We've got the go-ahead for a radio-controlled tracked stunt car that drives on land and water. We'd make it for a big toy brand that sells it under its own name. They want 100,000 a year and reopen the price every year, so it has to be cheap to make and easy to put together. It's a mid-priced toy and cost matters a lot, but a leaking car comes straight back to us. Kids of eight and up will run it on pavements, grass, beaches and ponds, salt water included.

It has to fit their carton insert: 260 long, 205 wide, 110 high, and under 950 g. I want 8 km/h on hard ground with a fresh battery, and it must spin on the spot. The set's charger is for 7.4 V lithium packs. Size it for 12 W average draw and 0.35 hours (21 minutes) a charge, because that goes on the box. Radio reach should be 30 m on land and 20 m on water. It'll hit kerbs, so a 400 N knock on either front corner mustn't break it. It needs white lights in front. EN 71 and EN IEC 62115 apply: the battery must be out of reach without a tool, and whatever holds its cover must stay on the cover.

This one is black and red. They'll want another colour later, without new tooling. We have our own assembly hall, test benches and pad printing, and the usual toy-trade suppliers: plastics, rubber, die casting, pressings, springs and wire, turned parts, foam, textiles, circuit boards, motors, plating, paint and packaging.

## Design

## What the car has to survive

I take 0.85 kg, or 8.3 N, for the loads. Four cases set the design: spinning on grippy ground, a jammed track, a 400 N kerb hit on a front corner, and floating with motors and battery dry.

| Choice | Taken | Rejected, and why |
|---|---|---|
| Drive on water | ribbed tracks that paddle | propellers: more motors and more sealed shafts |
| Steering | a motor for each track | one motor: with a differential and a steering brake, the car only turns about its stopped track |
| Motor position | both in one sealed hull | in the track pods: can and shaft are 37 mm long, the whole width of a pod, and the leads would need seals too |
| Ground contact | three low rollers a side | the end wheels: too much torque to spin |
| Colour | separate pieces moulded in colour | paint: an extra step, and it scrapes off |

The hull is 104 mm wide. A 37 mm pod stands on each side, with 2 mm between. Only two turning shafts leave the hull.

## Spinning on the spot

The wheels are 157 mm apart and the track centres 142.4 mm. If the car stood on its end wheels at a friction of 1, the scrub moment would be 8.3 N × 78.5 mm = 0.65 N m. Each track would have to pull 4.6 N, or 0.120 N m at the sprocket. That is more than the drive gives.

So three 14 mm rollers a side stand 0.6 mm lower than the wheels, over 72 mm. The mean lever falls to 24 mm and the need to 0.037 N m. With the middle rollers unloaded they are 36 mm and 0.055 N m.

## Motors and gears

Each motor is a brushed 260-class can: 22,000 rpm free, 0.013 N m and 4 A at stall. The controller limits it to 2.5 A. Three spur stages, 10:30 and twice 12:30, give 18.75:1. Two stages would need a 52-tooth wheel 32 mm across; with three, the largest is 19 mm, about the height of the motor over its flats.

| At each sprocket | Needed | Available |
|---|---|---|
| Spin, friction 1 | 0.037 to 0.055 N m | 0.045 running, 0.106 at the current limit |
| Jam or steep bank | as much as grip allows | 0.0081 × 18.75 × 0.7 ≈ 0.106 at the current limit |

At 0.106 N m both tracks pull 8 N, about the car's weight, so grip normally gives out first. At 0.045 N m the motor turns at about 16,200 rpm and the sprocket at 860. One turn moves 17 track pitches, 164 mm, which gives 8.5 km/h.

Each 3.95 mm stainless shaft runs in two sintered bushes on the dry side of its seal. Its 2.5 mm square sees 0.106 N m / (0.208 × 2.5³ mm³) = 33 MPa.

## A track that is also a paddle

The track is one soft TPE moulding, 19 mm wide, with 52 ribs 6.5 mm high. Inner lugs engage 17 sprocket teeth. The wheel treads are 1 mm larger in radius than the band as moulded. That stretches it 1.3% and saves a tensioner. At a modulus of about 15 MPa, each run pulls 15 × 0.013 × 38 mm² = 7 N.

The upper run must come back through air, or it cancels the thrust. I estimate that the car floats with its rear axles 8 mm under water and the upper runs 16 mm clear. Foam in the pods adds lift.

## Keeping the hull dry

- **Seam:** a 2 mm silicone cord in a groove, squeezed to 1.5 mm by eight screws. Each screw has its own O-ring.
- **Shafts:** a greased O-ring of 2.5 mm cord in a 2.2 mm gap, squeezed 12%.
- **Battery:** a plug lid with a ring squeezed sideways, so that the seal doesn't depend on how hard the cover is screwed down.
- **Switch:** a rubber knob on a thin skirt. It moves with the lever inside it.
- **Leak test:** through a hole in the right shoulder, closed afterwards by a barbed bung.

## Pods that take a kerb

Two hollow tenons a side, 75 mm apart, carry each pod on four screws. A 400 N blow on the idler acts 19 mm outside the hull's wall: 7.7 N m, or about 100 N sideways at each tenon, besides its share of the 400 N. Ribs under the deck join the left and right tenons. I estimate up to 38 MPa in the hull, against about 42 for ABS. That is thin and must be tested. At the track's outer edge the lever is 29 mm and the sideways load about 150 N, which may use up the margin: the tenon roots and deck ribs must be strengthened first.

## Battery, radio and leads

The 7.4 V, 0.8 Ah pack holds 5.9 Wh. At 80% of its capacity it runs 24 minutes at 12 W, where 0.6 Ah would stop after 18. It stands in foam in a well under the hatch and comes out for charging. The pack is 35 mm high, so the well reaches 8 mm below the hull's seam. The hatch has two captive screws in brass inserts.

Peak current is 5.1 A, through a 7 A battery plug, a 6 A switch and a 10 A board plug. The 28 mm aerial stands upright in a closed chimney in the deck, as high above the water as the trim allows. Motor leads run forward under the battery well. No lead enters a pod.

## Pieces

At 100,000 a year, moulding suits nearly everything and puts bosses, seats and pegs in for nothing. Walls are mostly 1.4 to 1.8 mm, with draft on the deep faces.

| Pieces | Material | Process |
|---|---|---|
| Hull halves, pod shells, spine, hatch, lid, bumper, bars, caps, switch bracket | black ABS | injection moulded; slides for the upper hull's tenons, shaft seats and lamp pockets |
| Sweeps, grilles, hub rings | red ABS | injection moulded |
| Lenses | opal PC | injection moulded |
| Gearbox frame and cover | PA6-GF30, for the hot motors | injection moulded, split on the axles |
| Larger gears, wheels, rollers | acetal | injection moulded |
| Tracks | TPE | injection moulded |
| Gaskets, lead seal, switch boot, bung | silicone | compression moulded |
| Motor pinions | brass | turned and hobbed |
| Output shafts | stainless 304 | cold headed |
| Lid handle | stainless 304 wire | bent |
| Floats, battery cushions and pad | closed-cell foam | die cut |
| Board | FR4 | etched, parts reflowed |

Motors, pack, switch, lamps, plugs, pins, bushes, O-rings and screws are bought. One 2.6 × 8 tapping screw does ten of the jobs, which helps in price talks.

## Building and opening it

1. Fit inserts, bushes, shaft seals, lamps, switch and board to the upper hull.
2. Build the gearbox on the bench, hang it under the deck and plug in the leads.
3. Close the belly, plug the shaft seals with dummy pins, test for leaks and press in the bung.
4. Add lenses, sweeps, bumper, grilles and spine.
5. Screw on the inner pod shells. Push each sprocket's shaft through its seal into its gear.
6. Fit idlers, rollers, floats and tracks. Close the pods and add their trim.
7. Fit pack, lid and hatch.

To reach a motor, take off the hatch and the bumper, prise off the two side grilles that lap the seam, then remove the belly and the gearbox cover. The pods stay on.

## Check against the brief

- **Size:** met, about 234 × 184 × 97 mm in 260 × 205 × 110.
- **Mass under 950 g:** met on paper. My budget is 732 g, but a first count of the pieces gives about 850 g.
- **8 km/h:** met by calculation, 8.5 at 7.4 V and more at a fresh pack's 8.4 V. The load is assumed, so the speed is to be tested; if it falls short, the motor's winding must change. A nearly empty pack is slower.
- **Spin on the spot:** met by calculation on hard ground. On sand and grass the whole lower run bears, so that is to be tested.
- **7.4 V, 12 W:** met as the pack's sizing; the real average draw is to be tested. At 8.5 km/h the motors alone take 2 × 1.06 A × 7.4 V = 16 W; if play averages over 13.5 W, the pack must grow to last 21 minutes.
- **21 minutes:** to be tested. At 80% of its capacity the 0.8 Ah pack gives 0.8 × 0.8 × 7.4 / 12 = 0.39 h, or 24 minutes; 0.6 Ah would give 18. Once age and the pack's cut-off together leave less than 71% of the nominal capacity to draw, the pack will fall short.
- **Floating and staying dry:** to be tested. The hull encloses an estimated 1,150 cm³. The longest gap between seam screws is 77 mm, and between screws the gasket's squeeze may fall from 25% to 14%.
- **400 N knock:** not shown; to be tested once the tenon roots and deck ribs are strengthened.
- **Radio reach:** to be tested on land and water.
- **Driving on water:** thrust isn't worked out; to be tested.
- **Salt water and sand:** to be tested. Stainless 304 can pit in brine, so the wet pins, screws and shafts may need 316.
- **White lights:** met, four lamps.
- **Battery cover:** met, tool needed and screws captive. The rest of both standards is to be tested.
- **Second colour:** met. Trim and tracks change resin, not moulds.
- **Cost:** not costed. 32 injection moulds are a large outlay, even at this volume. Quotes are needed, and a timed build: each car has 53 screws.

Two more weak spots: belly clearance is only about 7 mm, so long grass will drag (still open: the carton leaves 13 mm to raise the hull), and the motors may warm by 50 to 60 K over 22 minutes in the closed hull, and by up to 77 K in hard running. A full charge can last 30 minutes at 12 W and warm them further. The lithium pack stands close ahead of them, so the thermistor on its protection board cuts off the pack, and with it the drives, when the cells reach 60 °C. A heat run over a full charge has to prove that before release.

design.py (build123d, millimetres) builds the pieces and their assembly, and ends with product, the parts list, where each made piece names the folder of its shop programs. Its other words: bodies: what moves as one, the first standing still; joins: how the copies of a body hold; joints: a tree, each at 0 in the pose drawn; couples: gears, screws, belts and cables; rolls: how it runs on the floor; cables: drawn only; order: each copy with the way it comes from, and how far; show: about six seconds of the product at work; along: threaded on before the wire is fixed; bends: pressed aside as the other moves; yearly: how many are made in a year; spec: the ratings, loads, sizes and flows of such a product; drives: what moves each axis. Part 1 of 3:

FILE: design.py
"""RC amphibious tracked stunt car: a sealed hull between two pods, each with a paddle track and its own motor."""
import math
from functools import cache

from build123d import *


# ---- Running gear. The floor frame has x to the right, y forward and z up.
WHEELBASE = 157
REAR_AXLE_Y = -80
SPROCKET_R, IDLER_R = 24.2, 31.5  # under the band
BAND_T, RIB_H, RIB_EDGE_H, RIB_ROOT_T, RIB_TIP_T = 2, 6.5, 4.5, 2.4, 1.7
RIB_CORNER_R = 1.5
RIBS, TRACK_W, TRACK_X = 52, 19, 71.2
TRACK_STRETCH = 1  # the treads are so much larger in radius than the band as moulded, which keeps it taut
LUG_W, LUG_H, LUG_ROOT_T, LUG_TIP_T = 4, 3.2, 3.6, 2.2
SPROCKET_TEETH = 17
WHEEL_HALF_W, FLANGE_T, FLANGE_H = 11.2, 1.5, 2.5
WHEEL_WALL, WHEEL_WEB, WHEEL_SCREW_R = 1.4, 1.6, 12
SPROCKET_HUB_Z, IDLER_HUB_Z, WHEEL_BOSS_Z, WHEEL_DOWEL = 9, 8.3, 7.5, (2.5, 2.4)  # the dowel's x and diameter
SPROCKET_HUB_D, IDLER_HOLES = 7.4, (20.5, 10, 8)  # lightening holes: radius, diameter, count
AXLE_D, AXLE_L, AXLE_X = 4, 30, 56  # ISO 2338 pin
ROLLERS, ROLLER_D, ROLLER_W = (42.5, 78.5, 114.5), 14, 16  # along the lower run, from the rear axle
ROLLER_DROP = 0.6  # the rollers stand so much lower than the wheels, so that the car turns on a short base
ROLLER_PIN_D, ROLLER_PIN_L = 3, 28  # ISO 2338 pin
ROLLER_HUB_D, ROLLER_WEB, ROLLER_GROOVE = 5.6, 1.4, LUG_W / 2 + 0.4  # the groove's half width
REAR_AXLE_Z = SPROCKET_R + BAND_T + RIB_H + ROLLER_DROP
POD_RISE = math.degrees(math.asin((IDLER_R - SPROCKET_R) / WHEELBASE))

# ---- Moulding and screws
DRAFT, PIN_DRAFT = 0.7, 0.55
WALL, TRIM_WALL = 1.8, 1.6
SCREW_D, SCREW_L, PILOT_D, CLEAR_D, HEAD_HOLE_D, BOSS_D = 2.6, 8, 2.1, 2.9, 5.4, 5.4
SMALL_D, SMALL_L, SMALL_PILOT_D, SMALL_CLEAR_D, SMALL_BOSS_D = 2.2, 6.5, 1.75, 2.4, 4.4
SEAT_T = 1.6  # plastic under a screw head
STOUT_BOSS_D, TIE_T = 6.6, 1  # bosses that close the hull and carry the gearbox; ribs that tie bosses to a wall
SCRIBE_W, SCRIBE_DEPTH = 0.5, 0.35

# ---- Hull. Its frame has z = 0 on the seam and y = 0 under the rear axle. Arches are (y, z), tail to nose.
HULL_RISE = 1  # degrees more than the line through both axles
AXLE_Z = 7
HULL_HALF, DECK_EDGE_R = 52, 3
TAIL, NOSE, SKY, UNDER = -40, 200, 65, -32  # beyond the hull: where cutting bodies end
RIM_Z, LEDGE_Z = -1.2, 0.1  # the upper rim dips into the lower hull's groove; its trim stops just above the lip
DECK_KEEL = [(-26.5, RIM_Z), (-24.6, 12), (-19.3, 24), (-9.3, 33.6), (5, 38.8), (23, 40.2), (55, 38.3), (100, 35.4), (141, 37.8), (160, 36.5), (175, 28.8), (183, 14.3), (185, RIM_Z)]
DECK_SIDE = [(-18.3, RIM_Z), (-17, 9), (-13.6, 17.8), (-6, 24.8), (5.5, 29), (23, 30.5), (55, 29.3), (100, 27.3), (140, 29.8), (156, 28.8), (168.5, 23.4), (175.2, 11.8), (177, RIM_Z)]
LIP_OUT, LIP_IN = 1.5, 3.2  # the lower hull's rim, either side of the upper hull's skin
BELLY_KEEL = [(-28, 0), (-27.3, -5), (-24.2, -11), (-16.5, -15.6), (5, -19), (45, -21.5), (99, -24.5), (142, -26.3), (164, -23.6), (178, -16.2), (184.8, -7.2), (186.5, 0)]
BELLY_SIDE = [(-19.8, 0), (-19.4, -5.2), (-17, -11.6), (-10.3, -15.8), (9, -17.6), (45, -18.5), (99, -20), (140, -21.8), (159, -19.8), (170.7, -14), (177, -6.3), (178.5, 0)]
GROOVE_OUT, GROOVE_IN, GROOVE_Z = 0.25, 2.05, -2.7
GASKET_W, GASKET_H, GASKET_R = 1.6, 2, 0.7
NOTCH_HALF, NOTCH_Y = 14.9, 161  # the light chamber in the nose
PANEL_RISE = 2.2
PANEL_PLAN = [(52.5, 86), (45.5, 107), (37.5, 125), (29.5, 142)]  # the shoulder panel's outer crease
PANEL_REAR_Y, PANEL_INNER_X = 21, 17
BAND_X = (20.5, 38.5)
BAND_INNER = [(-26.8, LEDGE_Z), (-25.7, 11), (-22.3, 22), (-15.5, 31), (-5, 37.3), (8, 41.7), (19, 43.3), (29, 43), (40, 40.3), (49, 34.5)]
BAND_OUTER = [(-24.6, LEDGE_Z), (-23.5, 10), (-20.4, 19.5), (-14, 28), (-4, 34.3), (8, 38.4), (19, 40), (29, 39.8), (40, 37), (49, 31)]
BAND_NOSE = [(38.5, 19), (33.5, 32), (20.5, 39)]
RIDGE_X, RIDGE_RISE, RIDGE_END_Y = (41, 45.5), 1.2, 16
FORE_SCRIBE = [(22.5, 171.5), (28, 173.5), (34.5, 173.7), (41, 169.5), (42, 145), (45, 139.5), (49.4, 138.3)]
AFT_SCRIBE = [(37.6, -11.6), (31.3, -15.3), (26.4, -15.3), (21.6, -16.2)]
BAND_CREASE = [(26.4, -15), (26, 2)]
PANEL_NICK, NICK_DEPTH = [(39.2, 20.4), (44.4, 20.4), (44, 23.6)], 0.8
PIP_D, PIP_H, SHOULDER_PIP, BAND_PIP = 2, 0.5, (33.8, 127, 34.6), (-23.2, 33.2, 41.8)
POD_MOUNTS = (66, 141)  # y of the two tenons that carry each pod
HULL_SCREWS = [(34, -11, 27.5), (41, POD_MOUNTS[0], 30.5), (41, POD_MOUNTS[1], 29.5), (25, 171, 25.5)]  # (x, y, end of the pilot hole), each on both sides
HULL_JOINT_Z, HULL_WELL_D, WELL_RING = 16, 8.4, (3, 1)  # O-ring bore and cord at each screw
SKID_X, SKID_W, SKID_Y, SKID_Z = 22, 4.4, (-24.8, -16), -15.8
RUNNER_X, RUNNER_Y, RUNNER_RISE = 22, 160, 1  # the sweeps run on under the bow as raised strips
BOW_BOSS, BOW_BOSS_D = (16.8, 174, -17.4), 5
TENON_X, TENON_Z, TENON_W, TENON_WALL, TENON_ROOT = 59, (7.8, 17.8), 12.4, 1.6, 1.2  # its end, its two screws, and the chamfer round its root
TENON_PLAY, POD_CLEAR_D = 0.15, 3.2
FRAME = [(46.5, LEDGE_Z + 0.6), (27, 24)]  # (x, z): the lower edge of the two frames that join each pair of tenons under the deck
SHAFT_BOSS_X, SHAFT_BOSS_D = 60.5, 11.4

# ---- Lamps. Outlines are (x, z), but the centre lens's is (y, z).
BEZEL = [(21.3, LEDGE_Z), (21.8, 16.3), (25, 18.7), (51.2, 10.9), (51.5, LEDGE_Z)]
SIDE_LENS = [(23.8, 3.4), (24, 14.2), (26.2, 16), (49.4, 8.7), (49.4, 4.4)]
BEZEL_FACE, BEZEL_SWEEP, BEZEL_LEAN, BEZEL_ROOT_Y = (24, 187.3), 16, 3, 166  # a point (x, y) of its face, degrees swept and leant back, and where it runs into the deck
LENS_PROUD = 0.4
CENTRE_LENS = [(NOTCH_Y, 48), (169.6, 45), (177.5, 38.3), (182.6, 27.5), (183.6, 13.5), (180, 1), (171.5, -9.3), (NOTCH_Y, -16.5)]
CENTRE_LENS_HALF = 13.2
CENTRE_LAMP, SIDE_LAMP, SIDE_LAMP_Y = (6, 6), (33, 9), 177.6
LAMP_HOLE_D = 3.1

# ---- Sweeps. Rows: crest (y, z), then foot (x, y, z).
SWEEP_X = 13.5
SWEEP_ROWS = [
    (-30, -3, 21.6, -25.4, -3), (-29.7, 7, 21.8, -24.5, 6.5), (-28.3, 17.5, 22, -22.3, 16), (-24.6, 27.8, 22.2, -18.8, 25), (-17, 37, 22.4, -12.8, 32.2), (-4.5, 43.6, 22.4, -2.3, 37.5),
    (13, 46.7, 22.4, 13.5, 40.7), (33, 46.3, 22, 33, 40.8), (54, 46, 24, 54, 38.3), (77, 47.7, 27.8, 77, 35.8), (102, 50.7, 31.3, 102, 34.5), (124, 53.6, 32.8, 125, 35),
    (141, 55.2, 32.3, 142, 35.6), (156, 53.8, 29.8, 154.5, 35.6), (169.5, 48.4, 26, 164.5, 33.2), (180.3, 38.6, 22.8, 173.3, 27.8), (185.5, 26, 21.2, 179, 19.8), (186.9, 12, 20.9, 182, 10), (187.3, -3, 20.8, 183.5, -3)]
SWEEP_RELIEF, SWEEP_GAP = 1.8, 0.15  # its outer wall stops short of the step in the deck, and only its lugs bear
SWEEP_TAIL_Z = 10  # where its rear tip starts to slant out
SWEEP_LUGS = [(21, 42), (131, 39.4)]  # (y, top)
SWEEP_LUG_X, SWEEP_LUG_W = 7.5, 8
SWEEP_SCRIBES = [[(13, 139), (22.8, 140.2), (23, 155), (22, 167), (20.8, 176)], [(13, -20.5), (16, -19.3), (21.5, -21)]]

# ---- Spine and hatch
SPINE_TOP = [(-18.5, 44.6), (-10, 49.5), (0, 53.1), (18, 55.7), (35, 55), (52, 53.1), (69, 52.9), (87, 55.5), (105, 58.3), (123, 60.2), (140, 61.2)]
SPINE_NOSE = (165.5, 49.8)
SPINE_HALF, SPINE_FOOT_Z, SPINE_ROOF, SPINE_EDGE_R = 13.65, 22, 2.4, 1.6
SPINE_SCREWS, BRIDGE_Z, BRIDGE_W = (5, 38), 42, 8
FLANK_CREASE, FLANK_STEP = [(56, 54), (68, 48.8), (79, 48.3), (102, 51.2), (124, 54.1), (141, 55.7), (156, 54.3), (167, 50.3)], 0.6
HATCH_HALF, HATCH_Y, HATCH_GAP = 10.3, (-3.7, 105), 0.2
TAB_HALF = 4.4
HATCH_SCREWS = [(-10, 44.1), (112.7, 55.3)]  # (y, seat)
TAB_T = 1.4
CAPTIVE_D, CAPTIVE_L, CAPTIVE_WAIST, CAPTIVE_HEAD = 2.5, 8, (1.9, 3.4), (5, 2.1)  # M2.5 with an ISO 7045 head; diameters and lengths
CLIP_D, CLIP_T, CLIP_ROOM, CAPTIVE_CLEAR_D = 4.5, 0.5, 0.9, 2.7  # DIN 6799 1.9, in a recess under each tab
HATCH_TAB_T = TAB_T + CLIP_ROOM
INSERT_D, INSERT_L, INSERT_KNURL_D, POST_BOSS_D = 3.5, 4, 3.9, 7.4  # heat-set brass insert M2.5
BADGE_Y, BADGE_HALF, SCOOP_Y, SCOOP_HALF, RECESS_DEPTH = (35, 85), 8.4, (88, 135), 8.4, 0.9
PAD_Y, PAD_HALF, PAD_RISE = (-2.4, 24.5), 9.4, 1.3
VENT_Y, VENT_PITCH, VENT_SIZE = 14.7, 4.4, (9.5, 2)
ARROW = [(-4, -0.5), (4, -0.5), (0, 5.5)]
BROW_MARK, BROW_DEPTH = (5, (136.5, 139.5)), 2.2
BROW_RECESS, BROW_FLOOR = [(8, 141.5), (10.4, 163.6)], [(5.2, 145), (9, 163)]  # its right corners, at the top and at the foot of its bevel
WELL_HALF, WELL_Y, WELL_Z, WELL_WALL, WELL_CORNER_R = 9, (52, 103.3), (-6.5, 45.5), 1.7, 3
WELL_MIDDLE = sum(WELL_Y) / 2
LID_T, LID_SPIGOT_L, LID_CORD, LID_SQUEEZE = 1.6, 5.8, 1.6, 0.25  # the lid's ring is squeezed sideways, between spigot and well
LID_PLAY, LID_GROOVE = 0.2, (1.3, 3.6)  # the ring's groove, from and to, under the flange
LID_LUG, LID_LUG_H = (12, 4.6), 3.2
BAIL_D, BAIL_HALF, BAIL_L, BAIL_R, BAIL_PIN_L = 1.5, 8.5, 22, 2, 3.5  # a wire handle that folds flat either way
BAIL_Z = LID_T + 1.1
HATCH_RIBS, HATCH_RIB_HALF, HATCH_PROP = (WELL_MIDDLE - 15, WELL_MIDDLE + 15), 6, (29, 40.4)  # ribs over the lid, and one (y, z) that stands over the deck
CUSHION_T, CUSHION_X, CUSHION_H, FOAM_NIP = 4, 3.2, 33, 0.3  # two foam cradles under and beyond the ends of the pack
PAD_SIZE = (16, 38, 8)  # foam on the pack, under the lid's spigot
LEAD_HOLE, LEAD_HOLE_SIZE, LEAD_Y = (0, 98.2), (5.4, 8), 100.1  # it passes the battery socket
GROMMET_GRIP, GROMMET_BARB, GROMMET_FLANGE = 0.25, 0.4, 1.3

# ---- Tail
# Rows: z, y of the back, half width, corner radius.
BUMPER_ROWS = [(44.4, -18.7, 13.3, 1.8), (41.3, -22.1, 13.3, 1.9), (37.8, -25, 13.3, 2), (33, -28, 13.3, 2.1), (28, -30.2, 13.3, 2.2), (23, -32, 13.3, 2.2), (18, -33.3, 13.4, 2.2),
               (9.5, -34.7, 13.9, 2.4), (1, -34.4, 18.6, 4), (-6.2, -32.5, 21.7, 4), (-12.2, -27.6, 18.4, 2.6), (-15.5, -23.8, 15.8, 2.3), (-18.5, -20.2, 13.5, 2)]
BUMPER_FRONT = [(-24.6, -11.5), (-28.4, -7.5), (-28.4, 3), (-18.7, 27.5)]
BUMPER_RIBS, BUMPER_SCREW = (-16.5, -5.6, 5.6, 16.5), (-16, -12.6)
GRILLE = [(12.6, 10.8), (10.6, 27.6)]  # its right corners, (x, z)
GRILLE_FACE, GRILLE_LEAN, GRILLE_T = (-35.9, 10.8), 15, 2.6  # a point (y, z) of its face, degrees
SIDE_GRILLE = [(22, 7.5), (51.7, 7.6), (51.7, -2.6), (26.4, -4.6)]
SIDE_GRILLE_FIELD = [(25.4, 5.4), (48.6, 5.5), (48.6, -0.7), (28.4, -2.4)]
SIDE_GRILLE_FACE, GRILLE_TILT = [(18, -31.5), (39, -27.1), (55, -19.7)], 2  # (x, y) on the seam, and degrees that its top leans aft
FIELD_DEPTH, MESH_PITCH, MESH_PIT, MESH_DEPTH = 0.7, 2.4, 1.1, 0.4

# ---- Switch and bung on the shoulders
DOME = (30.6, 19)
DOME_D, DOME_TOP, KNOB_D = 9.4, 46.8, 8.2  # the hole in the deck, and the knob that stands in it
BOOT_WALL, BOOT_FLARE, KNOB_BORE_D = 0.6, 14, 4  # a thin skirt under the solid knob, degrees that its hole widens, and the bore over the lever's corners
BOOT_FLANGE_D, BOOT_FLANGE_T, BOOT_SEAT_Z, BOOT_SQUEEZE = 12.2, 1.2, 37.6, 0.25
BRACKET_Z, SWITCH_EARS, SWITCH_TRAVEL = 33, 19, 2.2
SWITCH_BODY, SWITCH_LEVER, SWITCH_PLATE_T = (7.4, 13.6, 6), (2.6, 13.8), 0.5
SWITCH_SET = 0.4  # the switch stands so far ahead of its boot, whose skirt is then nearly at rest when it is off
SWITCH_Y = DOME[1] + SWITCH_SET
SWITCH_TICK = [(-29.6, 9), (-34.6, 9), (-34.6, 5.5)]  # x, and y either way from the knob
BUNG_D, BUNG_SEAT_Z, BUNG_H = 15, 42.9, 2
BUNG_GRIP, BUNG_BARB = 0.35, 0.4

# ---- Pods. Their frame has x forward from the rear axle, y up as in the hull, and z outward from the hull's middle.
FRONT_AXLE = (WHEELBASE * math.cos(math.radians(HULL_RISE)), -WHEELBASE * math.sin(math.radians(HULL_RISE)))
OUTER_RIM, INNER_RIM, INNER_BACK, OUTER_TOP = 82.8, 59.6, 54, 91
# Levels: z, rear radius, front centre, front radius.
OUTER_SKIN = [(OUTER_RIM, 24.2, FRONT_AXLE, 31.3), (84.4, 24.1, FRONT_AXLE, 31.2), (85.3, 23.1, FRONT_AXLE, 30.2), (85.7, 22, FRONT_AXLE, 28.8),
              (88, 18.5, (150, -3.6), 25), (88.3, 17.3, (149.5, -3.5), 23.2), (OUTER_TOP, 11.8, (143, -0.5), 13.4)]
OUTER_ROOM = [(OUTER_RIM - 1, 22.3, FRONT_AXLE, 29.4), (83.4, 22.1, FRONT_AXLE, 29.2), (83.8, 21, FRONT_AXLE, 27.8), (86.1, 17.4, (149.8, -3.6), 23.6), (88.6, 12, (143.5, -0.8), 14)]
INNER_SKIN = [(INNER_BACK, 19.8, FRONT_AXLE, 26.6), (55.6, 22.4, FRONT_AXLE, 29.4), (57.4, 24.1, FRONT_AXLE, 31.2), (INNER_RIM, 24.2, FRONT_AXLE, 31.3)]
INNER_ROOM = [(INNER_BACK + WALL, 19.6, FRONT_AXLE, 26.5), (57.9, 21.9, FRONT_AXLE, 29), (INNER_RIM + 1, 22.3, FRONT_AXLE, 29.4)]
CHANNEL_Z, CHANNEL_END_X, HUB_FLAT_Z = 87.4, 142, 85.6
HUB_SEAT_X, HUB_SEAT_D = -2.5, 40.4  # the round seat whose edge follows the line where the ring's cone meets the shell
LONG_BAR_X, LONG_BAR_R, LONG_BAR_GROOVES = (27.5, 91), 3.9, (36.5, 7.7, 7)  # grooves: first, pitch, count
SHORT_BAR_X, SHORT_BAR_R, SHORT_BAR_GROOVES = (100.8, 141.5), 7, (110, 8.7, 4)  # its rear end is square
CHINE, CHINE_RISE = [(14, 15), (92, 11.8), (92, 13), (14, 18.2)], 0.8  # a wedge above and below the trough
BAR_H = 4
BAR_PEG, SMALL_BAR_PEG = (HEAD_HOLE_D + 0.3, 3.5), (3.6, 1.4)  # diameter and bore; the large ones plug the screw wells
BAR_GRIP, CRUSH_RIB_D = 0.05, 0.8  # the ribs on a bar's pegs stand so far into their holes
NOSE_CAP, NOSE_CAP_SIZE = (161, -3), (7, 9.5)
GUIDES, GUIDE_T = [(15, 35, 63), (86, 105, 136)], 1.6  # along the axle line: start, step, end
CHAMBER_GAPS, CHAMBER_WALL = (4.1, 14), 1.4  # under the upper run, and over the lower one with its rollers
DRAINS, DRAIN_SIZE = [(29, -10.7), (123, -16.7)], (8, 5, 2)  # notches low in both ends of the chamber
POD_POSTS, BAR_PEG_X = (40, 84, 112), 139
POST_D = 8.4
RING_BASE_R, RING_LIP_R, RING_BORE_R, RING_TOP = 19.6, 14.9, 13, 92
CAP_FLOOR_Z, CAP_FLOOR_R, CAP_CENTRE_R, CAP_GROOVES = 89, 10.4, 6.7, 36
RING_PEG_R, RING_HOLE_D = 16.2, 2.6
FLOAT_T, FLOAT_LAYERS, FLOAT_HOLE_D = 10, 2, 10
SHELL_RIB_T = 1.2
FLOAT_Z = CHANNEL_Z - WALL - FLOAT_LAYERS * FLOAT_T

# ---- Drive, all. The gearbox's frame has z = 0 on the plane of its axles. It hangs from the deck, cover down.
FINE, COARSE = 0.5, 0.6  # modules
MOTOR_TEETH, PINION_TEETH, WHEEL_TEETH = 10, 12, 30
FINE_SHIFT, COARSE_SHIFT, BACKLASH = 0.4, 0.3, 0.04
SECOND_Y = COARSE * (PINION_TEETH + WHEEL_TEETH) / 2
FIRST_Y = 2 * SECOND_Y
MOTOR_Y = FIRST_Y + FINE * (MOTOR_TEETH + WHEEL_TEETH) / 2
FINE_RATIO, COARSE_RATIO = WHEEL_TEETH / MOTOR_TEETH, WHEEL_TEETH / PINION_TEETH
MOTOR_X, MOTOR_D, MOTOR_FLATS, MOTOR_L, MOTOR_CAP_L, MOTOR_TAB_L = 31, 24.2, 18.3, 27, 5, 2.5  # 260-class can
MOTOR_BOSS_D, MOTOR_BOSS_H, MOTOR_SHAFT_D, MOTOR_SHAFT_L = 8, 2, 2, 10
PINION_X, PINION_W, PINION_GRIP, PINION_LEAD = 37.6, 3.6, 0.02, 0.3  # the grip is the height of the knurl on the motor's shaft
FIRST_GEAR_X = (33.7, 38.4, 41.1, 41.5)  # pinion, wheel, hub, end
SECOND_GEAR_X = (21, 28.2, 33.9, 37.9, 41.5)  # pinion, barrel, wheel, hub, end
GEAR_LAND, GEAR_COLLAR = 7.5, (3.4, 0.4)  # the straight middle of its bore, and the thrust collar on its pinion
OUTPUT_GEAR_X = (18, 21.7, 27.6, 28.5)  # journal, wheel, hub, end
PIN_D, PIN_END_X, FIRST_PIN_L, SECOND_PIN_L, GEAR_BORE_D, JOURNAL_D = 2, 43.1, 12, 24, 2.1, 7  # ISO 2338 pins
BULKHEADS = [(17.8, 20.8), (30.3, 33.5), (41.7, 44.3)]
CASE_H, CASE_WALL, CASE_Y = 12, 1.6, (2.5, 49.6)
CASE_SCREWS, CASE_FEET, CASE_PILOT_END, CASE_EAR_H = (10, 17), (24, 54.5), 36, 8
CASE_CORNER = (BULKHEADS[2][1] + 1.5, 6)  # a screw on each end wall keeps the seats of the inner bush and the gear pins shut
CASE_RIB_H = 4  # along the rear edge of both roofs; it carries the inner bushes' load out to the screws
CASE_PILOT_D = 2.2  # for tapping screws in glass-filled nylon
CASE_VENTS, CASE_VENT_W = [(11.5, 16.5), (22, 29)], 12  # windows over the motors
LEAD_NOTCH_W = 6.4
SHAFT_D, SHAFT_TIP_X, SQUARE_AF, SQUARE_L, HEX_AF, HEX_L = 3.95, 19.5, 2.5, 9.1, 6, 6
NECK_D, NECK_RAMP, SHAFT_LEAD = 3.3, 0.8, (0.5, 0.9)  # the square's corners pass inside the seal, and a ramp opens it; the point, across and along
BUSH_BORE, BUSH_D, BUSH_L, BUSH_GRIP, INNER_BUSH_X = 4, 8, 4, 0.08, 28.7  # sintered bush 4 x 8 x 4
SEAL, SEAL_SEAT_D, SEAL_SEAT_L, SEAL_LIP_D = (4, 2.5), 8.35, 3.3, 4.8  # O-ring 4 x 2.5, packed in grease, outboard of the bush
OUTER_BUSH_X = SHAFT_BOSS_X - SEAL_SEAT_L - BUSH_L

# ---- Electrics, all
BOARD_HALF, BOARD_SPAN, BOARD_T, BOARD_CORNER_R = 26, (-23, 18), 1.6, 2
BOARD_Y, BOARD_Z = 135, 21  # BOARD_Z: its bare side, which faces up
BOARD_HOLES, BOARD_RESTS = [(-22.5, -19.5), (22.5, 13.5)], [(22.5, -19.5), (-22.5, 11.4)]
PACK_SIZE, PACK_TAB, PACK_TAB_X = (16, 42, 35), (5, 26, 0.2), -3.9  # the pull tab lies folded over the pad
PACK_Z = WELL_Z[0] + CUSHION_T - FOAM_NIP
PAD_Z = PACK_Z + PACK_SIZE[2]
PACK_PLUG_SIZE, PACK_PLUG_AT = (7, 4.5, 24), (2.8, 66)  # plug and socket, mated; they lie on the pad, inside the lid
SUPPLY_SOCKET, POWER_SOCKETS, LAMP_SOCKET = (0, -17.7), [(12.5, -18.5), (-12.5, -18.5)], (0, 14)  # left motor, right motor; in the board's frame
VH_SIZE, XH_SIZE, PH_SIZE = (7.9, 8.5, 10.9), (7.4, 5.75, 7), (9.9, 4.5, 6)  # JST VH and XH 2-pole, and PH 4-pole headers
SOCKET_FLOOR, PLUG_GRIP, VH_GRIP = 1.7, 2, 5.6
PLUG_NIP = 0.06  # the friction that keeps a plug in
MOTOR_TAB_R, SWITCH_TAG_PITCH, LAMP_LEG = 8, 4.5, 4
VH_PITCH, XH_PITCH, PH_PITCH, LAMP_PITCH = 3.96, 2.5, 2, 2.5
VH_HOLE_D, PIN_ROW = 1.7, 0.5  # a header's pins stand off the middle of its body
AERIAL_PAD, AERIAL_L = (18.4, 15), 28  # it stands upright in a closed chimney under the left sweep
AERIAL = (-AERIAL_PAD[0], BOARD_Y + AERIAL_PAD[1])
CHIMNEY_D, CHIMNEY_BORE_D, CHIMNEY_TOP = 4.4, 2, 50.6
SUPPLY_WIRE_D, WIRE_D, LAMP_WIRE_D = 1.4, 1.2, 0.8


# ---------------------------------------------------------------- shapes that many features share

def slope(degrees):
    return math.tan(math.radians(degrees))


def polygon(points):
    return Wire.make_polygon([Vector(p) for p in points])


def ruled(*wires):
    """A solid ruled between outlines, whose flat sides are true planes."""
    faces = []
    for face in Solid.make_loft(list(wires), ruled=True).faces():
        sides = face.outer_wire().order_edges()
        flat = all(side.length - (side @ 1 - side @ 0).length < 1e-7 for side in sides) and face.is_planar
        faces.append(Face(polygon(side @ 0 for side in sides)) if flat else face)
    return Solid(Shell(faces))


def peg(x, y, d, z0, z1, draft=DRAFT):
    """A boss or core pin, d across at z0, that narrows toward z1."""
    h = abs(z1 - z0)
    return Solid.make_cone(d / 2, d / 2 - h * slope(draft), h, Plane((x, y, z0), x_dir=(1, 0, 0), z_dir=(0, 0, z1 - z0)))


def rod(d, start, end, draft=0):
    """A round between two points, d across at the first."""
    way = Vector(end) - Vector(start)
    plane = Plane(start, z_dir=way)
    return Solid.make_cone(d / 2, d / 2 - way.length * slope(draft), way.length, plane) if draft else Solid.make_cylinder(d / 2, way.length, plane)


def block(xs, ys, z0, z1, draft=DRAFT, r=0):
    """A block of that plan at z0, which narrows toward z1."""
    wires = []
    for z, less in ((z0, 0), (z1, abs(z1 - z0) * slope(draft))):
        (x0, x1), (y0, y1) = sorted(xs), sorted(ys)
        wire = polygon([(x0 + less, y0 + less, z), (x1 - less, y0 + less, z), (x1 - less, y1 - less, z), (x0 + less, y1 - less, z)])
        wires.append(wire.fillet_2d(r - less, wire.vertices()) if r else wire)
    return ruled(*wires)


def inset(points, by):
    """A flat polygon with each side moved inward."""
    ring = [Vector(p) for p in points]
    hand = math.copysign(1, sum(a.cross(b).Z for a, b in zip(ring, ring[1:] + ring[:1])))
    moved = []
    for a, p, b in zip(ring[-1:] + ring[:-1], ring, ring[1:] + ring[:1]):
        m, n = (Vector(-v.Y, v.X).normalized() * hand for v in (p - a, b - p))
        q = p + (m + n) * (by / (1 + m.dot(n)))
        moved.append((q.X, q.Y))
    return moved


def both_sides(points):
    return points + [(-u, v) for u, v in reversed(points)]


def upright(plan, z0, z1, draft=DRAFT):
    """An (x, y) polygon at z0, drawn to z1."""
    return ruled(polygon((x, y, z0) for x, y in plan), polygon((x, y, z1) for x, y in inset(plan, abs(z1 - z0) * slope(draft))))


def lengthwise(outline, y0, y1, draft=DRAFT):
    """An (x, z) polygon at y0, drawn to y1."""
    return ruled(polygon((x, y0, z) for x, z in outline), polygon((x, y1, z) for x, z in inset(outline, abs(y1 - y0) * slope(draft))))


def crosswise(curve, corners, half):
    """A side profile in (y, z), a spline closed by straight corners, drawn across the hull."""
    at = lambda points: [Vector(-half, y, z) for y, z in points]
    wire = Wire([Edge.make_spline(at(curve)), *Wire.make_polygon(at([curve[-1], *corners, curve[0]]), close=False).edges()]) if curve else polygon(at(corners))
    return Solid.extrude(Face(wire), (2 * half, 0, 0))


def oval(z, rear, r0, front, r1):
    """Two circles and their common tangents, at height z."""
    a, b = Vector(*rear, z), Vector(*front, z)
    along, lean = (b - a).normalized(), math.degrees(math.asin((r1 - r0) / (b - a).length))
    up, down = along.rotate(Axis.Z, 90 + lean), along.rotate(Axis.Z, -90 - lean)
    return Wire([Edge.make_line(a + down * r0, b + down * r1), Edge.make_three_point_arc(b + down * r1, b + along * r1, b + up * r1),
                 Edge.make_line(b + up * r1, a + up * r0), Edge.make_three_point_arc(a + up * r0, a - along * r0, a + down * r0)])


def stadium(a, b, d, z0, z1, draft=DRAFT):
    """A round-ended boss or core between two (x, y) centres, d wide at z0, that narrows toward z1."""
    r = d / 2 - abs(z1 - z0) * slope(draft)
    return ruled(oval(z0, a, d / 2, b, d / 2), oval(z1, a, r, b, r))


def scribe(path, z0, z1):
    """A thin upright blade along an (x, y) path, for a panel line."""
    ring = path + path[-2:0:-1]
    sides = []
    for a, p, b in zip(ring[-1:] + ring[:-1], ring, ring[1:] + ring[:1]):
        m, n = (Vector(-v.Y, v.X).normalized() for v in (Vector(p) - Vector(a), Vector(b) - Vector(p)))
        sides += [Vector(p) + v * SCRIBE_W / 2 for v in ((m, n) if a == b else ((m + n) / (1 + m.dot(n)),))]
    return Solid.extrude(Face(polygon((p.X, p.Y, z0) for p in sides)), (0, 0, z1 - z0))


def pair(*shapes):
    """Each shape and its mirror image across the hull's middle."""
    return [copy for shape in shapes for copy in (shape, shape.mirror(Plane.YZ))]


def lowered(shape, by):
    return shape.moved(Location((0, 0, -by)))


def turned(profile):
    """An (r, z) polygon revolved about z."""
    return Solid.revolve(Face(polygon((r, 0, z) for r, z in profile)), 360, Axis.Z)


def mesh_pits(field):
    """Centres of the diamond pits that fill a convex field."""
    inner = inset(field, MESH_PIT * 0.75)
    sides = [(Vector(a), Vector(b) - Vector(a)) for a, b in zip(inner, inner[1:] + inner[:1])]
    grid = [(i * MESH_PITCH / 2, j * MESH_PITCH / 2) for i in range(-40, 41) for j in range(-20, 21) if (i + j) % 2 == 0]
    return [p for p in grid if len({way.cross(Vector(p) - a).Z > 0 for a, way in sides}) == 1]


def diamond(u, v):
    r = MESH_PIT / math.sqrt(2)
    return [(u - r, v), (u, v - r), (u + r, v), (u, v + r)]


# ---------------------------------------------------------------- hull

def arch(x, points, pattern, closed_aft=False):
    """A section along the hull: a spline through (y, z) points, closed by its chord. Sections of one loft share the spacing of pattern."""
    steps = [0]
    for a, b in zip(pattern, pattern[1:]):
        steps.append(steps[-1] + math.dist(a, b))
    spots = [Vector(x, y, z) for y, z in points]
    rise = math.copysign(1, points[1][1] - points[0][1])
    ways = [Vector(0, slope(2.5), rise), (spots[-1] - spots[-2]).normalized() if closed_aft else Vector(0, slope(2.5), -rise)]
    ways = [way * (spots[i] - spots[j]).length / abs(steps[i] - steps[j]) for way, (i, j) in zip(ways, ((1, 0), (-1, -2)))]
    corners = [spots[-1], Vector(x, spots[-1].Y, spots[0].Z), spots[0]] if closed_aft else [spots[-1], spots[0]]
    return Wire([Edge.make_spline(spots, ways, parameters=steps, scale=False), *(Edge.make_line(a, b) for a, b in zip(corners, corners[1:]))])


def swollen(points, by):
    """An arch made larger by so much at both ends and at its crown."""
    (tail, base), nose = points[0], points[-1][0]
    middle, height = (tail + nose) / 2, max(abs(z - base) for _, z in points)
    return [(middle + (y - middle) * (1 + by / (nose - middle)), base + (z - base) * (1 + by / height)) for y, z in points]


def barrel(keel, side, half, grow):
    """A body whose arches change with the square of the distance from the hull's middle."""
    share = (half / HULL_HALF) ** 2
    edge = [(a + (c - a) * share, b + (d - b) * share) for (a, b), (c, d) in zip(keel, side)]
    return Solid.make_loft([arch(x, swollen(points, grow), keel) for x, points in ((-half, edge), (0, keel), (half, edge))])


@cache
def deck(grow=0.0, half=HULL_HALF):
    return barrel(DECK_KEEL, DECK_SIDE, half, grow)


@cache
def belly(grow=0.0):
    return barrel(BELLY_KEEL, BELLY_SIDE, HULL_HALF + 2 * LIP_OUT, grow)


def rim(out, z):
    """The upper hull's outline at the seam, moved outward."""
    half, notch = HULL_HALF + out, NOTCH_HALF - out

    def bow(end, x0, x1):
        keel, side = DECK_KEEL[end][0], DECK_SIDE[end][0]
        bend, y = (side - keel) / HULL_HALF ** 2, keel + (out if end else -out)
        return Edge.make_bezier((x0, y + bend * x0 * x0, z), ((x0 + x1) / 2, y + bend * x0 * x1, z), (x1, y + bend * x1 * x1, z))

    tail, right, left = bow(0, -half, half), bow(-1, half, notch), bow(-1, -notch, -half)
    bay = [right @ 1, Vector(notch, NOTCH_Y + out, z), Vector(-notch, NOTCH_Y + out, z), left @ 0]
    return Wire([tail, Edge.make_line(tail @ 1, right @ 0), right, *(Edge.make_line(a, b) for a, b in zip(bay, bay[1:])), left, Edge.make_line(left @ 1, tail @ 0)])


def rim_strip(out, inward, z0, z1):
    return Solid.extrude(Face(rim(out, z0), [rim(-inward, z0)]), (0, 0, z1 - z0))


def notch(wall=0.0):
    return block((-NOTCH_HALF - wall, NOTCH_HALF + wall), (NOTCH_Y - wall, NOSE), RIM_Z - 1, 45, -DRAFT)


@cache
def band(hollow=False):
    """The raised band over the right rear shoulder, or the room under it."""
    wall = WALL * hollow
    ends = [(x, [(y + 2 * wall * max(0, 1 - z / 38), z - wall * z / 42) for y, z in points]) for x, points in zip((BAND_X[0] - 1, BAND_X[1] + 1), (BAND_INNER, BAND_OUTER))]
    plans = []
    for z, less in ((-1, wall), (45, wall + 46 * slope(DRAFT))):
        nose = [Vector(x - less * k, y - less * (1 - abs(k) / 2), z) for (x, y), k in zip(BAND_NOSE, (1, 0.6, -1))]
        corners = [nose[2], Vector(nose[2].X, TAIL, z), Vector(nose[0].X, TAIL, z), nose[0]]
        plans.append(Wire([Edge.make_three_point_arc(*nose), *(Edge.make_line(a, b) for a, b in zip(corners, corners[1:]))]))
    return (ruled(*(arch(x, points, BAND_INNER, True) for x, points in ends)) & ruled(*plans)).solid()


@cache
def rounded_deck():
    body = deck()
    return body.fillet(DECK_EDGE_R, [e for e in body.edges() if abs(abs(e.center().X) - HULL_HALF) < 0.01 and e.center().Z > 5])


@cache
def panel(hollow=False):
    """The raised panel along the right shoulder, or the room under it."""
    wall = WALL * hollow
    plans = []
    for z, less in ((20, wall), (44, wall + 24 * slope(2))):
        crease = [Vector(x - less, y - 2 * less, z) for x, y in PANEL_PLAN]
        corners = [crease[-1], Vector(PANEL_INNER_X + less, crease[-1].Y, z), Vector(PANEL_INNER_X + less, PANEL_REAR_Y + less, z), Vector(crease[0].X + 1, PANEL_REAR_Y + less, z), crease[0]]
        plans.append(Wire([Edge.make_spline(crease), *(Edge.make_line(a, b) for a, b in zip(corners, corners[1:]))]))
    body = deck(-WALL, HULL_HALF - WALL - 1) if hollow else rounded_deck()
    return (lowered(body, -PANEL_RISE) & ruled(*plans)).solid()


def bezel_place(ahead=0.0):
    """The right lamp bezel's face, moved forward."""
    return Plane(Location((BEZEL_FACE[0], BEZEL_FACE[1] + ahead, 0), (BEZEL_LEAN, 0, -BEZEL_SWEEP)) * Location((0, 0, 0), (-90, 0, 0)))


def bezel_front(ahead=0.0):
    """All that lies ahead of that face."""
    return Solid.make_box(200, 200, 80, Plane((-100, -100, 0))).moved(bezel_place(ahead).location)


def lens_pocket(play=0.0):
    return lengthwise(inset(SIDE_LENS, play), BEZEL_FACE[1] + 2, BEZEL_ROOT_Y + 4)


def lamps():
    """(x, y, z) of the right-hand lamps' seats."""
    return [(CENTRE_LAMP[0], NOTCH_Y - WALL - (CENTRE_LAMP[1] + 4.1) * slope(DRAFT), CENTRE_LAMP[1]), (SIDE_LAMP[0], SIDE_LAMP_Y, SIDE_LAMP[1])]


def hull_screws():
    return [(side * x, y) for x, y, _ in HULL_SCREWS for side in (-1, 1)]


def switch_screws():
    return [(-DOME[0], SWITCH_Y + side * SWITCH_EARS / 2) for side in (-1, 1)]


def well(wall=0.0):
    """The battery well, or with a wall its outside."""
    return block((-WELL_HALF - wall, WELL_HALF + wall), (WELL_Y[0] - wall, WELL_Y[1] + wall), WELL_Z[1], WELL_Z[0] - wall, r=WELL_CORNER_R + wall)


def ties(spots, z0, z1):
    """Ribs from (x, y) spots out to the hull's sides, thinnest at z0."""
    return pair(*(block((x, HULL_HALF + 5), (y - TIE_T / 2, y + TIE_T / 2), z0, z1, -PIN_DRAFT) for x, y, *_ in spots))


def hatch_posts():
    """(y, top) of the posts that the hatch screws go into."""
    return [(y, seat - HATCH_TAB_T - TAB_T) for y, seat in HATCH_SCREWS]


def frames():
    """Ribs across the hull, in line with the walls of the tenons, and ties between each two through the screw bosses."""
    edge = both_sides([FRAME[1], FRAME[0], (HULL_HALF + 5, FRAME[0][1]), (HULL_HALF + 5, SKY)])
    reach, x = (TENON_W - TENON_WALL) / 2, HULL_SCREWS[1][0]
    ribs = [block((-60, 60), (y + k * reach - TIE_T / 2, y + k * reach + TIE_T / 2), LEDGE_Z, 45, -PIN_DRAFT) & lengthwise(edge, TAIL, NOSE, 0) for y in POD_MOUNTS for k in (-1, 1)]
    return ribs + pair(*(block((x - TIE_T / 2, x + TIE_T / 2), (y - reach, y + reach), HULL_JOINT_Z + 0.5, 45, -PIN_DRAFT) for y in POD_MOUNTS))


def tenon(y):
    """A hollow tenon on the hull's right side, with two screw bosses on a web."""
    low, high = ((y, z) for z in TENON_Z)
    root = HULL_HALF + TENON_ROOT
    with BuildPart() as boss:
        add([stadium(low, high, TENON_W, TENON_X, HULL_HALF - 1, -DRAFT), stadium(low, high, TENON_W, root, HULL_HALF - 0.1, -45)])
        web = block((y - 0.5, y + 0.5), (0, 30), TENON_X, HULL_HALF - 1, -PIN_DRAFT).fuse(*(peg(*spot, BOSS_D, TENON_X, HULL_HALF - 1, -PIN_DRAFT) for spot in (low, high)))
        add(stadium(low, high, TENON_W - 2 * TENON_WALL, TENON_X, HULL_HALF + 0.2, PIN_DRAFT) - web, mode=Mode.SUBTRACT)
    return boss.part.moved(Plane.YZ.location)


def lead_hole(out, z0, z1, draft=0):
    """The hole in the well's floor, moved outward."""
    (x, y), (w, length) = LEAD_HOLE, LEAD_HOLE_SIZE
    return block((x - w / 2 - out, x + w / 2 + out), (y - length / 2 - out, y + length / 2 + out), z0, z1, draft, 1.4 + out)


@cache
def make_upper_hull():
    with BuildPart() as room:
        add(deck(-WALL) & block((WALL - HULL_HALF, HULL_HALF - WALL), (TAIL, NOSE), RIM_Z - 1, 45))
        add(pair(panel(True), (band(True) & ruled(rim(-WALL - 0.2, -2), rim(-WALL - 0.8, 46))).solid()))
        add(notch(WALL), mode=Mode.SUBTRACT)
        add(well(WELL_WALL), mode=Mode.SUBTRACT)
        add(ties(HULL_SCREWS, HULL_JOINT_Z + 0.5, 45) + frames(), mode=Mode.SUBTRACT)
        bosses = [peg(x, y, STOUT_BOSS_D, HULL_JOINT_Z, 45, -DRAFT) for x, y in hull_screws()]
        bosses += pair(*(peg(x, y, STOUT_BOSS_D, AXLE_Z - z, 45, -DRAFT) for x, y, z in case_feet()))
        bosses += [peg(x, BOARD_Y + y, SMALL_BOSS_D, BOARD_Z, 45, -DRAFT) for x, y in BOARD_HOLES]
        bosses += [peg(x, BOARD_Y + y, 2.4, BOARD_Z, 45, -DRAFT) for x, y in BOARD_RESTS]
        bosses += [peg(side * SWEEP_LUG_X, y, BOSS_D - 0.6, top - SCREW_L - 2, 45, -DRAFT) for y, top in SWEEP_LUGS for side in (-1, 1)]
        bosses += [peg(0, y, BOSS_D - 0.6, BRIDGE_Z + SEAT_T - SCREW_L - 2, 45, -DRAFT) for y in SPINE_SCREWS]
        bosses += [peg(x, y, SMALL_BOSS_D, BRACKET_Z, 45, -DRAFT) for x, y in switch_screws()]
        bosses += [peg(-DOME[0], DOME[1], BOOT_FLANGE_D + 1.6, BOOT_SEAT_Z, 45, -DRAFT), peg(DOME[0], DOME[1], DOME_D + 2.4, BOOT_SEAT_Z, 45, -DRAFT)]
        bosses += pair(block((SIDE_LAMP[0] - 2.6, SIDE_LAMP[0] + 2.6), (SIDE_LAMP_Y, NOSE), SIDE_LAMP[1] - 2.6, 26, -DRAFT))
        add(bosses, mode=Mode.SUBTRACT)
        add(peg(-DOME[0], DOME[1], BOOT_FLANGE_D + 0.4, BOOT_SEAT_Z, 25, -DRAFT))
    with BuildPart() as hull:
        add(rounded_deck())
        add(pair(panel(), band()))
        add(pair((deck(RIDGE_RISE) & block(RIDGE_X, (TAIL, RIDGE_END_Y), LEDGE_Z, 40)).solid()))
        bezel = ruled(polygon((x, BEZEL_FACE[1] + 2, z) for x, z in BEZEL), polygon((x, BEZEL_ROOT_Y, z + 4 * (z > 1)) for x, z in BEZEL))
        add(pair(bezel - bezel_front()))
        add(pair(lens_pocket() - deck(-0.2)), mode=Mode.SUBTRACT)
        add(peg(DOME[0], DOME[1], BUNG_D - 0.6, BUNG_SEAT_Z, BOOT_SEAT_Z + 0.2, -DRAFT))
        add(block((-WELL_HALF - WELL_WALL, WELL_HALF + WELL_WALL), (WELL_Y[0] - WELL_WALL, WELL_Y[1] + WELL_WALL), WELL_Z[1], 30, -DRAFT, WELL_CORNER_R + WELL_WALL))
        add([peg(0, y, POST_BOSS_D, top, 27, -DRAFT) for y, top in hatch_posts()] + [peg(0, y, BOSS_D, BRIDGE_Z, 30, -DRAFT) for y in SPINE_SCREWS])
        add(peg(*AERIAL, CHIMNEY_D, CHIMNEY_TOP, 33, -DRAFT))
        pip = lambda x, y, z: peg(x, y, PIP_D, z + PIP_H, z - 1, -10)
        add([pip(*BAND_PIP), *pair(pip(*SHOULDER_PIP))])
        add(pair(rod(SHAFT_BOSS_D, (SHAFT_BOSS_X, 0, AXLE_Z), (HULL_HALF - WALL - 1, 0, AXLE_Z), -DRAFT)))
        add(pair(*(tenon(y) for y in POD_MOUNTS)))
        add(notch(), mode=Mode.SUBTRACT)
        add(room.part, mode=Mode.SUBTRACT)
        add(block((-WELL_HALF - 1, WELL_HALF + 1), (WELL_Y[0] - 1, WELL_Y[1] + 1), 0, WELL_Z[0] - WELL_WALL, r=WELL_CORNER_R + 1))  # the well's foot, below the seam
        add(well(), mode=Mode.SUBTRACT)
        add(block((-WELL_HALF - 0.3, WELL_HALF + 0.3), (WELL_Y[0] - 0.3, WELL_Y[1] + 0.3), WELL_Z[1], WELL_Z[1] - 1, 25, WELL_CORNER_R + 0.3), mode=Mode.SUBTRACT)  # leads the lid's ring in
        add(pair(scribe(FORE_SCRIBE, 5, 42) - lowered(deck(), SCRIBE_DEPTH), scribe(AFT_SCRIBE, 15, 38) - lowered(band(), 2 * SCRIBE_DEPTH)), mode=Mode.SUBTRACT)
        add(pair(scribe(BAND_CREASE, 15, 42) - lowered(band(), SCRIBE_DEPTH), upright(PANEL_NICK, 40, 30) - lowered(deck(), NICK_DEPTH - PANEL_RISE)), mode=Mode.SUBTRACT)
        under_ticks = lowered(band(), SCRIBE_DEPTH).mirror(Plane.YZ)
        add([scribe([(x, DOME[1] + k * y) for x, y in SWITCH_TICK], 36, 45) - under_ticks for k in (-1, 1)], mode=Mode.SUBTRACT)
        holes = pair(*(peg(x, y, PILOT_D, HULL_JOINT_Z, end, PIN_DRAFT) for x, y, end in HULL_SCREWS))
        holes += pair(*(peg(x, y, PILOT_D, AXLE_Z - z, CASE_PILOT_END, PIN_DRAFT) for x, y, z in case_feet()))
        holes += [peg(x, BOARD_Y + y, SMALL_PILOT_D, BOARD_Z, BOARD_Z + 9, PIN_DRAFT) for x, y in BOARD_HOLES]
        holes += [peg(x, y, SMALL_PILOT_D, BRACKET_Z, BRACKET_Z + 5.2, PIN_DRAFT) for x, y in switch_screws()]
        holes += [peg(side * SWEEP_LUG_X, y, PILOT_D, top, top - SCREW_L - 0.6, PIN_DRAFT) for y, top in SWEEP_LUGS for side in (-1, 1)]
        holes += [peg(0, y, PILOT_D, BRIDGE_Z, BRIDGE_Z + SEAT_T - SCREW_L - 0.6, PIN_DRAFT) for y in SPINE_SCREWS]
        holes += [peg(0, y, INSERT_D, top, top - depth, PIN_DRAFT) for (y, top), depth in zip(hatch_posts(), (6, 14))]
        holes += [peg(*DOME, DOME_D, BOOT_SEAT_Z - 1, 45, -DRAFT), peg(-DOME[0], DOME[1], DOME_D - 0.2, BOOT_SEAT_Z - 0.5, 45, -BOOT_FLARE)]
        holes += [lead_hole(0, WELL_Z[0] + 0.2, WELL_Z[0] - 3, DRAFT), peg(*AERIAL, CHIMNEY_BORE_D, CHIMNEY_TOP - 1.2, 32, -DRAFT)]
        holes += pair(*(rod(PILOT_D, (TENON_X, y, z), (HULL_HALF - 0.2, y, z), PIN_DRAFT) for y in POD_MOUNTS for z in TENON_Z))
        holes += pair(rod(LAMP_HOLE_D, (CENTRE_LAMP[0], NOTCH_Y - 3, CENTRE_LAMP[1]), (CENTRE_LAMP[0], NOTCH_Y + 1, CENTRE_LAMP[1])))
        holes += pair(rod(LAMP_HOLE_D, (SIDE_LAMP[0], SIDE_LAMP_Y - 1, SIDE_LAMP[1]), (SIDE_LAMP[0], BEZEL_FACE[1], SIDE_LAMP[1]), -DRAFT))
        seal_x, press_r = OUTER_BUSH_X + BUSH_L, (BUSH_D - BUSH_GRIP) / 2
        seat = turned([(0, HULL_HALF - 4), (BUSH_BORE / 2 + 0.4, HULL_HALF - 4), (BUSH_BORE / 2 + 0.45, OUTER_BUSH_X), (press_r, OUTER_BUSH_X), (press_r, seal_x - 0.3), (SEAL_SEAT_D / 2, seal_x),
                       (SEAL_SEAT_D / 2, SHAFT_BOSS_X - 0.7), (SEAL_SEAT_D / 2 + 0.4, SHAFT_BOSS_X), (0, SHAFT_BOSS_X)])
        add(holes + pair(seat.moved(Location((0, 0, AXLE_Z), (0, 90, 0)))), mode=Mode.SUBTRACT)
    return hull.part


def hull_flanks():
    """The lower hull's sides, which step in under the gasket groove."""
    half = HULL_HALF + LIP_OUT
    return lengthwise(both_sides([(half, 1), (half - 0.1, -3.9), (half - 2.9, -6.5), (half - 3.3, UNDER)]), TAIL, NOSE, 0)

def foot_pocket(wall=0.0):
    """The pocket in the belly that takes the bumper's foot, or with a wall its back."""
    y, z = BUMPER_SCREW
    return block((-4.3 - wall, 4.3 + wall), (TAIL, y + 4.5 + wall), z + wall, UNDER, -DRAFT)


@cache
def make_lower_hull():
    floor = HULL_JOINT_Z - SEAT_T - WELL_RING[1]
    with BuildPart() as room:
        add(belly(-WALL) & ruled(rim(-LIP_IN, 0), rim(-LIP_IN - 32 * slope(DRAFT), -32)))
        add([peg(x, y, HULL_WELL_D, HULL_JOINT_Z, -30, -DRAFT) for x, y in hull_screws()], mode=Mode.SUBTRACT)
        add(ties(HULL_SCREWS, -1, UNDER), mode=Mode.SUBTRACT)
        add([peg(0, BUMPER_SCREW[0], BOSS_D, BUMPER_SCREW[1] + SCREW_L + 0.6, -20, -DRAFT), foot_pocket(WALL)], mode=Mode.SUBTRACT)
    with BuildPart() as hull:
        add(belly() & hull_flanks())
        add(pair(block((SKID_X - SKID_W / 2, SKID_X + SKID_W / 2), SKID_Y, -3, SKID_Z, 2)))
        add(belly(RUNNER_RISE) & block((-RUNNER_X, RUNNER_X), (RUNNER_Y, NOSE), 0, UNDER, 2))
        add(foot_pocket(), mode=Mode.SUBTRACT)
        bay = [(NOTCH_HALF - LIP_OUT, NOTCH_Y + LIP_OUT, 1), (NOTCH_HALF - LIP_OUT + 0.1, NOTCH_Y + LIP_OUT - 0.1, -3.9), (NOTCH_HALF + 1.3, NOTCH_Y - 1.3, -6.5), (NOTCH_HALF + 1.7, NOTCH_Y - 1.7, -32)]
        add(ruled(*(polygon([(-x, y, z), (x, y, z), (x, NOSE, z), (-x, NOSE, z)]) for x, y, z in bay)), mode=Mode.SUBTRACT)
        add(pair(peg(*BOW_BOSS[:2], BOW_BOSS_D, -4, BOW_BOSS[2], 2)))
        add(room.part, mode=Mode.SUBTRACT)
        add(rim_strip(GROOVE_OUT, GROOVE_IN, GROOVE_Z, 1), mode=Mode.SUBTRACT)
        add([peg(x, y, HULL_WELL_D, HULL_JOINT_Z, 0, -DRAFT) for x, y in hull_screws()])
        ring_r, ring_depth = WELL_RING[0] / 2 + WELL_RING[1] + 0.05, 0.75 * WELL_RING[1]
        screw_well = turned([(0, -32), (HEAD_HOLE_D / 2 + (floor + 32) * slope(DRAFT), -32), (HEAD_HOLE_D / 2, floor), (CLEAR_D / 2, floor), (CLEAR_D / 2, HULL_JOINT_Z - ring_depth),
                             (ring_r, HULL_JOINT_Z - ring_depth), (ring_r, HULL_JOINT_Z), (0, HULL_JOINT_Z)])
        add([screw_well.moved(Location((x, y, 0))) for x, y in hull_screws()], mode=Mode.SUBTRACT)
        add(peg(0, BUMPER_SCREW[0], PILOT_D, BUMPER_SCREW[1], BUMPER_SCREW[1] + SCREW_L - 0.8, PIN_DRAFT), mode=Mode.SUBTRACT)
    return hull.part


def make_hull_gasket():
    """A nearly round cord along the middle of the groove."""
    line = rim((GROOVE_OUT - GROOVE_IN) / 2, GROOVE_Z + GASKET_H / 2)
    line = line.fillet_2d(1, line.vertices())
    with BuildPart() as gasket:
        with BuildSketch(Plane(line @ 0, x_dir=(0, 0, 1), z_dir=line % 0)):
            RectangleRounded(GASKET_H, GASKET_W, GASKET_R)
        sweep(path=line, transition=Transition.ROUND)
    return gasket.part


# ---------------------------------------------------------------- trim on the hull

@cache
def sweep_body(wall=0.0):
    """The right sweep, run on into the deck, or the room in it."""
    sections = []
    for y, z, foot_x, foot_y, foot_z in SWEEP_ROWS:
        foot, rise = Vector(0, foot_y, foot_z), Vector(0, y - foot_y, z - foot_z)
        at = lambda x, h: foot + Vector(x, 0, 0) + rise.normalized() * h
        h, start, end = rise.length - wall, SWEEP_X - 1, foot_x - wall * 1.1
        width = end - start
        full = 1.2 - width / 29  # the narrow ends are squarer than the middle
        crown = Edge.make_bezier(at(start, h), at(start + (0.25 + full / 2) * width, h + 0.2), at(end - 0.06 * width, full * h), at(end + 0.14 * width, -5 - wall / 2))
        sections.append(Wire([crown, Edge.make_line(crown @ 1, at(start, -5 - wall)), Edge.make_line(at(start, -5 - wall), crown @ 0)]))
    return Solid.make_loft(sections)


def sweep_tail():
    """Under the slanted rear tip of the right sweep."""
    return lengthwise([(SWEEP_X - 3, SWEEP_TAIL_Z + 4.3), (BAND_X[0] + 0.6, -0.6), (SWEEP_X - 3, -0.6)], TAIL, -15, 0)


def sweep_seats(gap):
    """Deck, panel and band under the right sweep, swollen by about that gap."""
    def swell(body):
        box = body.bounding_box()
        return body.scale(1 + gap / 25, about=(box.center().X, box.center().Y, LEDGE_Z))

    step = swell(band())
    return [deck(gap), swell(panel()), step, step.translate((-SWEEP_RELIEF - gap, 0, 0))]


def sweep_lug(y, top, play=0.0):
    half = SWEEP_LUG_W / 2 + play
    return block((SWEEP_LUG_X - 3.6, SWEEP_X + TRIM_WALL), (y - half, y + half), top + play, 30, -DRAFT)


@cache
def make_right_sweep():
    with BuildPart() as sweep:
        add(sweep_body() & block((SWEEP_X, 40), (TAIL, NOSE), LEDGE_Z + 0.1, SKY, 0.6))
        add(sweep_body(TRIM_WALL) & block((SWEEP_X + TRIM_WALL, 40), (TAIL, NOSE), -5, SKY, 0.6), mode=Mode.SUBTRACT)
        for seat in (*sweep_seats(SWEEP_GAP), sweep_tail()):
            add(seat, mode=Mode.SUBTRACT)
        add([sweep_lug(y, top) - deck() for y, top in SWEEP_LUGS])
        add([scribe(path, 20, 60) - lowered(sweep_body(), 1.5 * SCRIBE_DEPTH) for path in SWEEP_SCRIBES], mode=Mode.SUBTRACT)
        add([peg(SWEEP_LUG_X, y, CLEAR_D, 30, top + 1, -0.3) for y, top in SWEEP_LUGS], mode=Mode.SUBTRACT)
    return sweep.part


def make_left_sweep():
    return mirror(make_right_sweep(), Plane.YZ)


@cache
def spine_profile(drop=0.0, longer=0.0):
    """The spine's side profile, drawn wider than the spine."""
    (y, z), (nose_y, nose_z) = SPINE_TOP[0], SPINE_NOSE
    tail = [(y - longer, SPINE_FOOT_Z), (y - longer, z - longer / 2)] if longer else [(y + (z - SPINE_FOOT_Z) * slope(DRAFT), SPINE_FOOT_Z)]
    return lowered(crosswise(SPINE_TOP, [SPINE_NOSE, (nose_y + (nose_z - SPINE_FOOT_Z) * slope(DRAFT), SPINE_FOOT_Z), *tail], SPINE_HALF + 2), drop)


def round_ended(half, y0, y1, z0, z1, draft, round_aft=True):
    """A strip along the spine with one round end."""
    wires = []
    for z, less in ((z0, 0), (z1, abs(z1 - z0) * slope(draft))):
        r, way = half - less, 1 if round_aft else -1
        tip, root = (y0, y1) if round_aft else (y1, y0)
        centre = tip + way * half
        corners = [Vector(r, centre, z), Vector(r, root - way * less, z), Vector(-r, root - way * less, z), Vector(-r, centre, z)]
        wires.append(Wire([*(Edge.make_line(a, b) for a, b in zip(corners, corners[1:])), Edge.make_three_point_arc(corners[3], (0, centre - way * r, z), corners[0])]))
    return ruled(*wires)


def hatch_tabs(out, z0, z1, draft):
    (aft, _), (fore, _) = HATCH_SCREWS
    return [round_ended(TAB_HALF + out, aft - TAB_HALF - out, HATCH_Y[0] + 1, z0, z1, draft), round_ended(TAB_HALF + out, HATCH_Y[1] - 1, fore + TAB_HALF + out, z0, z1, draft, False)]


def hatchway():
    half = HATCH_HALF + HATCH_GAP
    return block((-half, half), (HATCH_Y[0] - HATCH_GAP, HATCH_Y[1] + HATCH_GAP), BRIDGE_Z + SEAT_T, 80, -0.6)


def scoop():
    return round_ended(SCOOP_HALF, *SCOOP_Y, 62, 52, 3) - spine_profile(RECESS_DEPTH)


def brow_bevel():
    """The bevelled sides of the recess in the spine's sloping nose."""
    (y0, z0), (y1, z1) = SPINE_TOP[-1], SPINE_NOSE
    top, foot = ([Vector(x, y, z0 + (z1 - z0) * (y - y0) / (y1 - y0) - drop) for x, y in both_sides(corners)] for corners, drop in ((BROW_RECESS, 0), (BROW_FLOOR, BROW_DEPTH)))
    return ruled(polygon(a + (a - b) * 0.2 for a, b in zip(top, foot)), polygon(b + (b - a) * 0.2 for a, b in zip(top, foot)))


def centre_lens_profile(grow=0.0, run_on=0.0, half=SPINE_HALF + 2):
    aft, middle = CENTRE_LENS[0][0], (CENTRE_LENS[0][1] + CENTRE_LENS[-1][1]) / 2
    depth, height = max(y for y, _ in CENTRE_LENS) - aft, CENTRE_LENS[0][1] - middle
    return crosswise([(aft + (y - aft) * (1 + grow / depth), middle + (z - middle) * (1 + grow / height)) for y, z in CENTRE_LENS], [(aft - run_on, middle - height - grow - run_on / 2), (aft - run_on, middle + height + grow + run_on / 5)] if run_on else [], half)
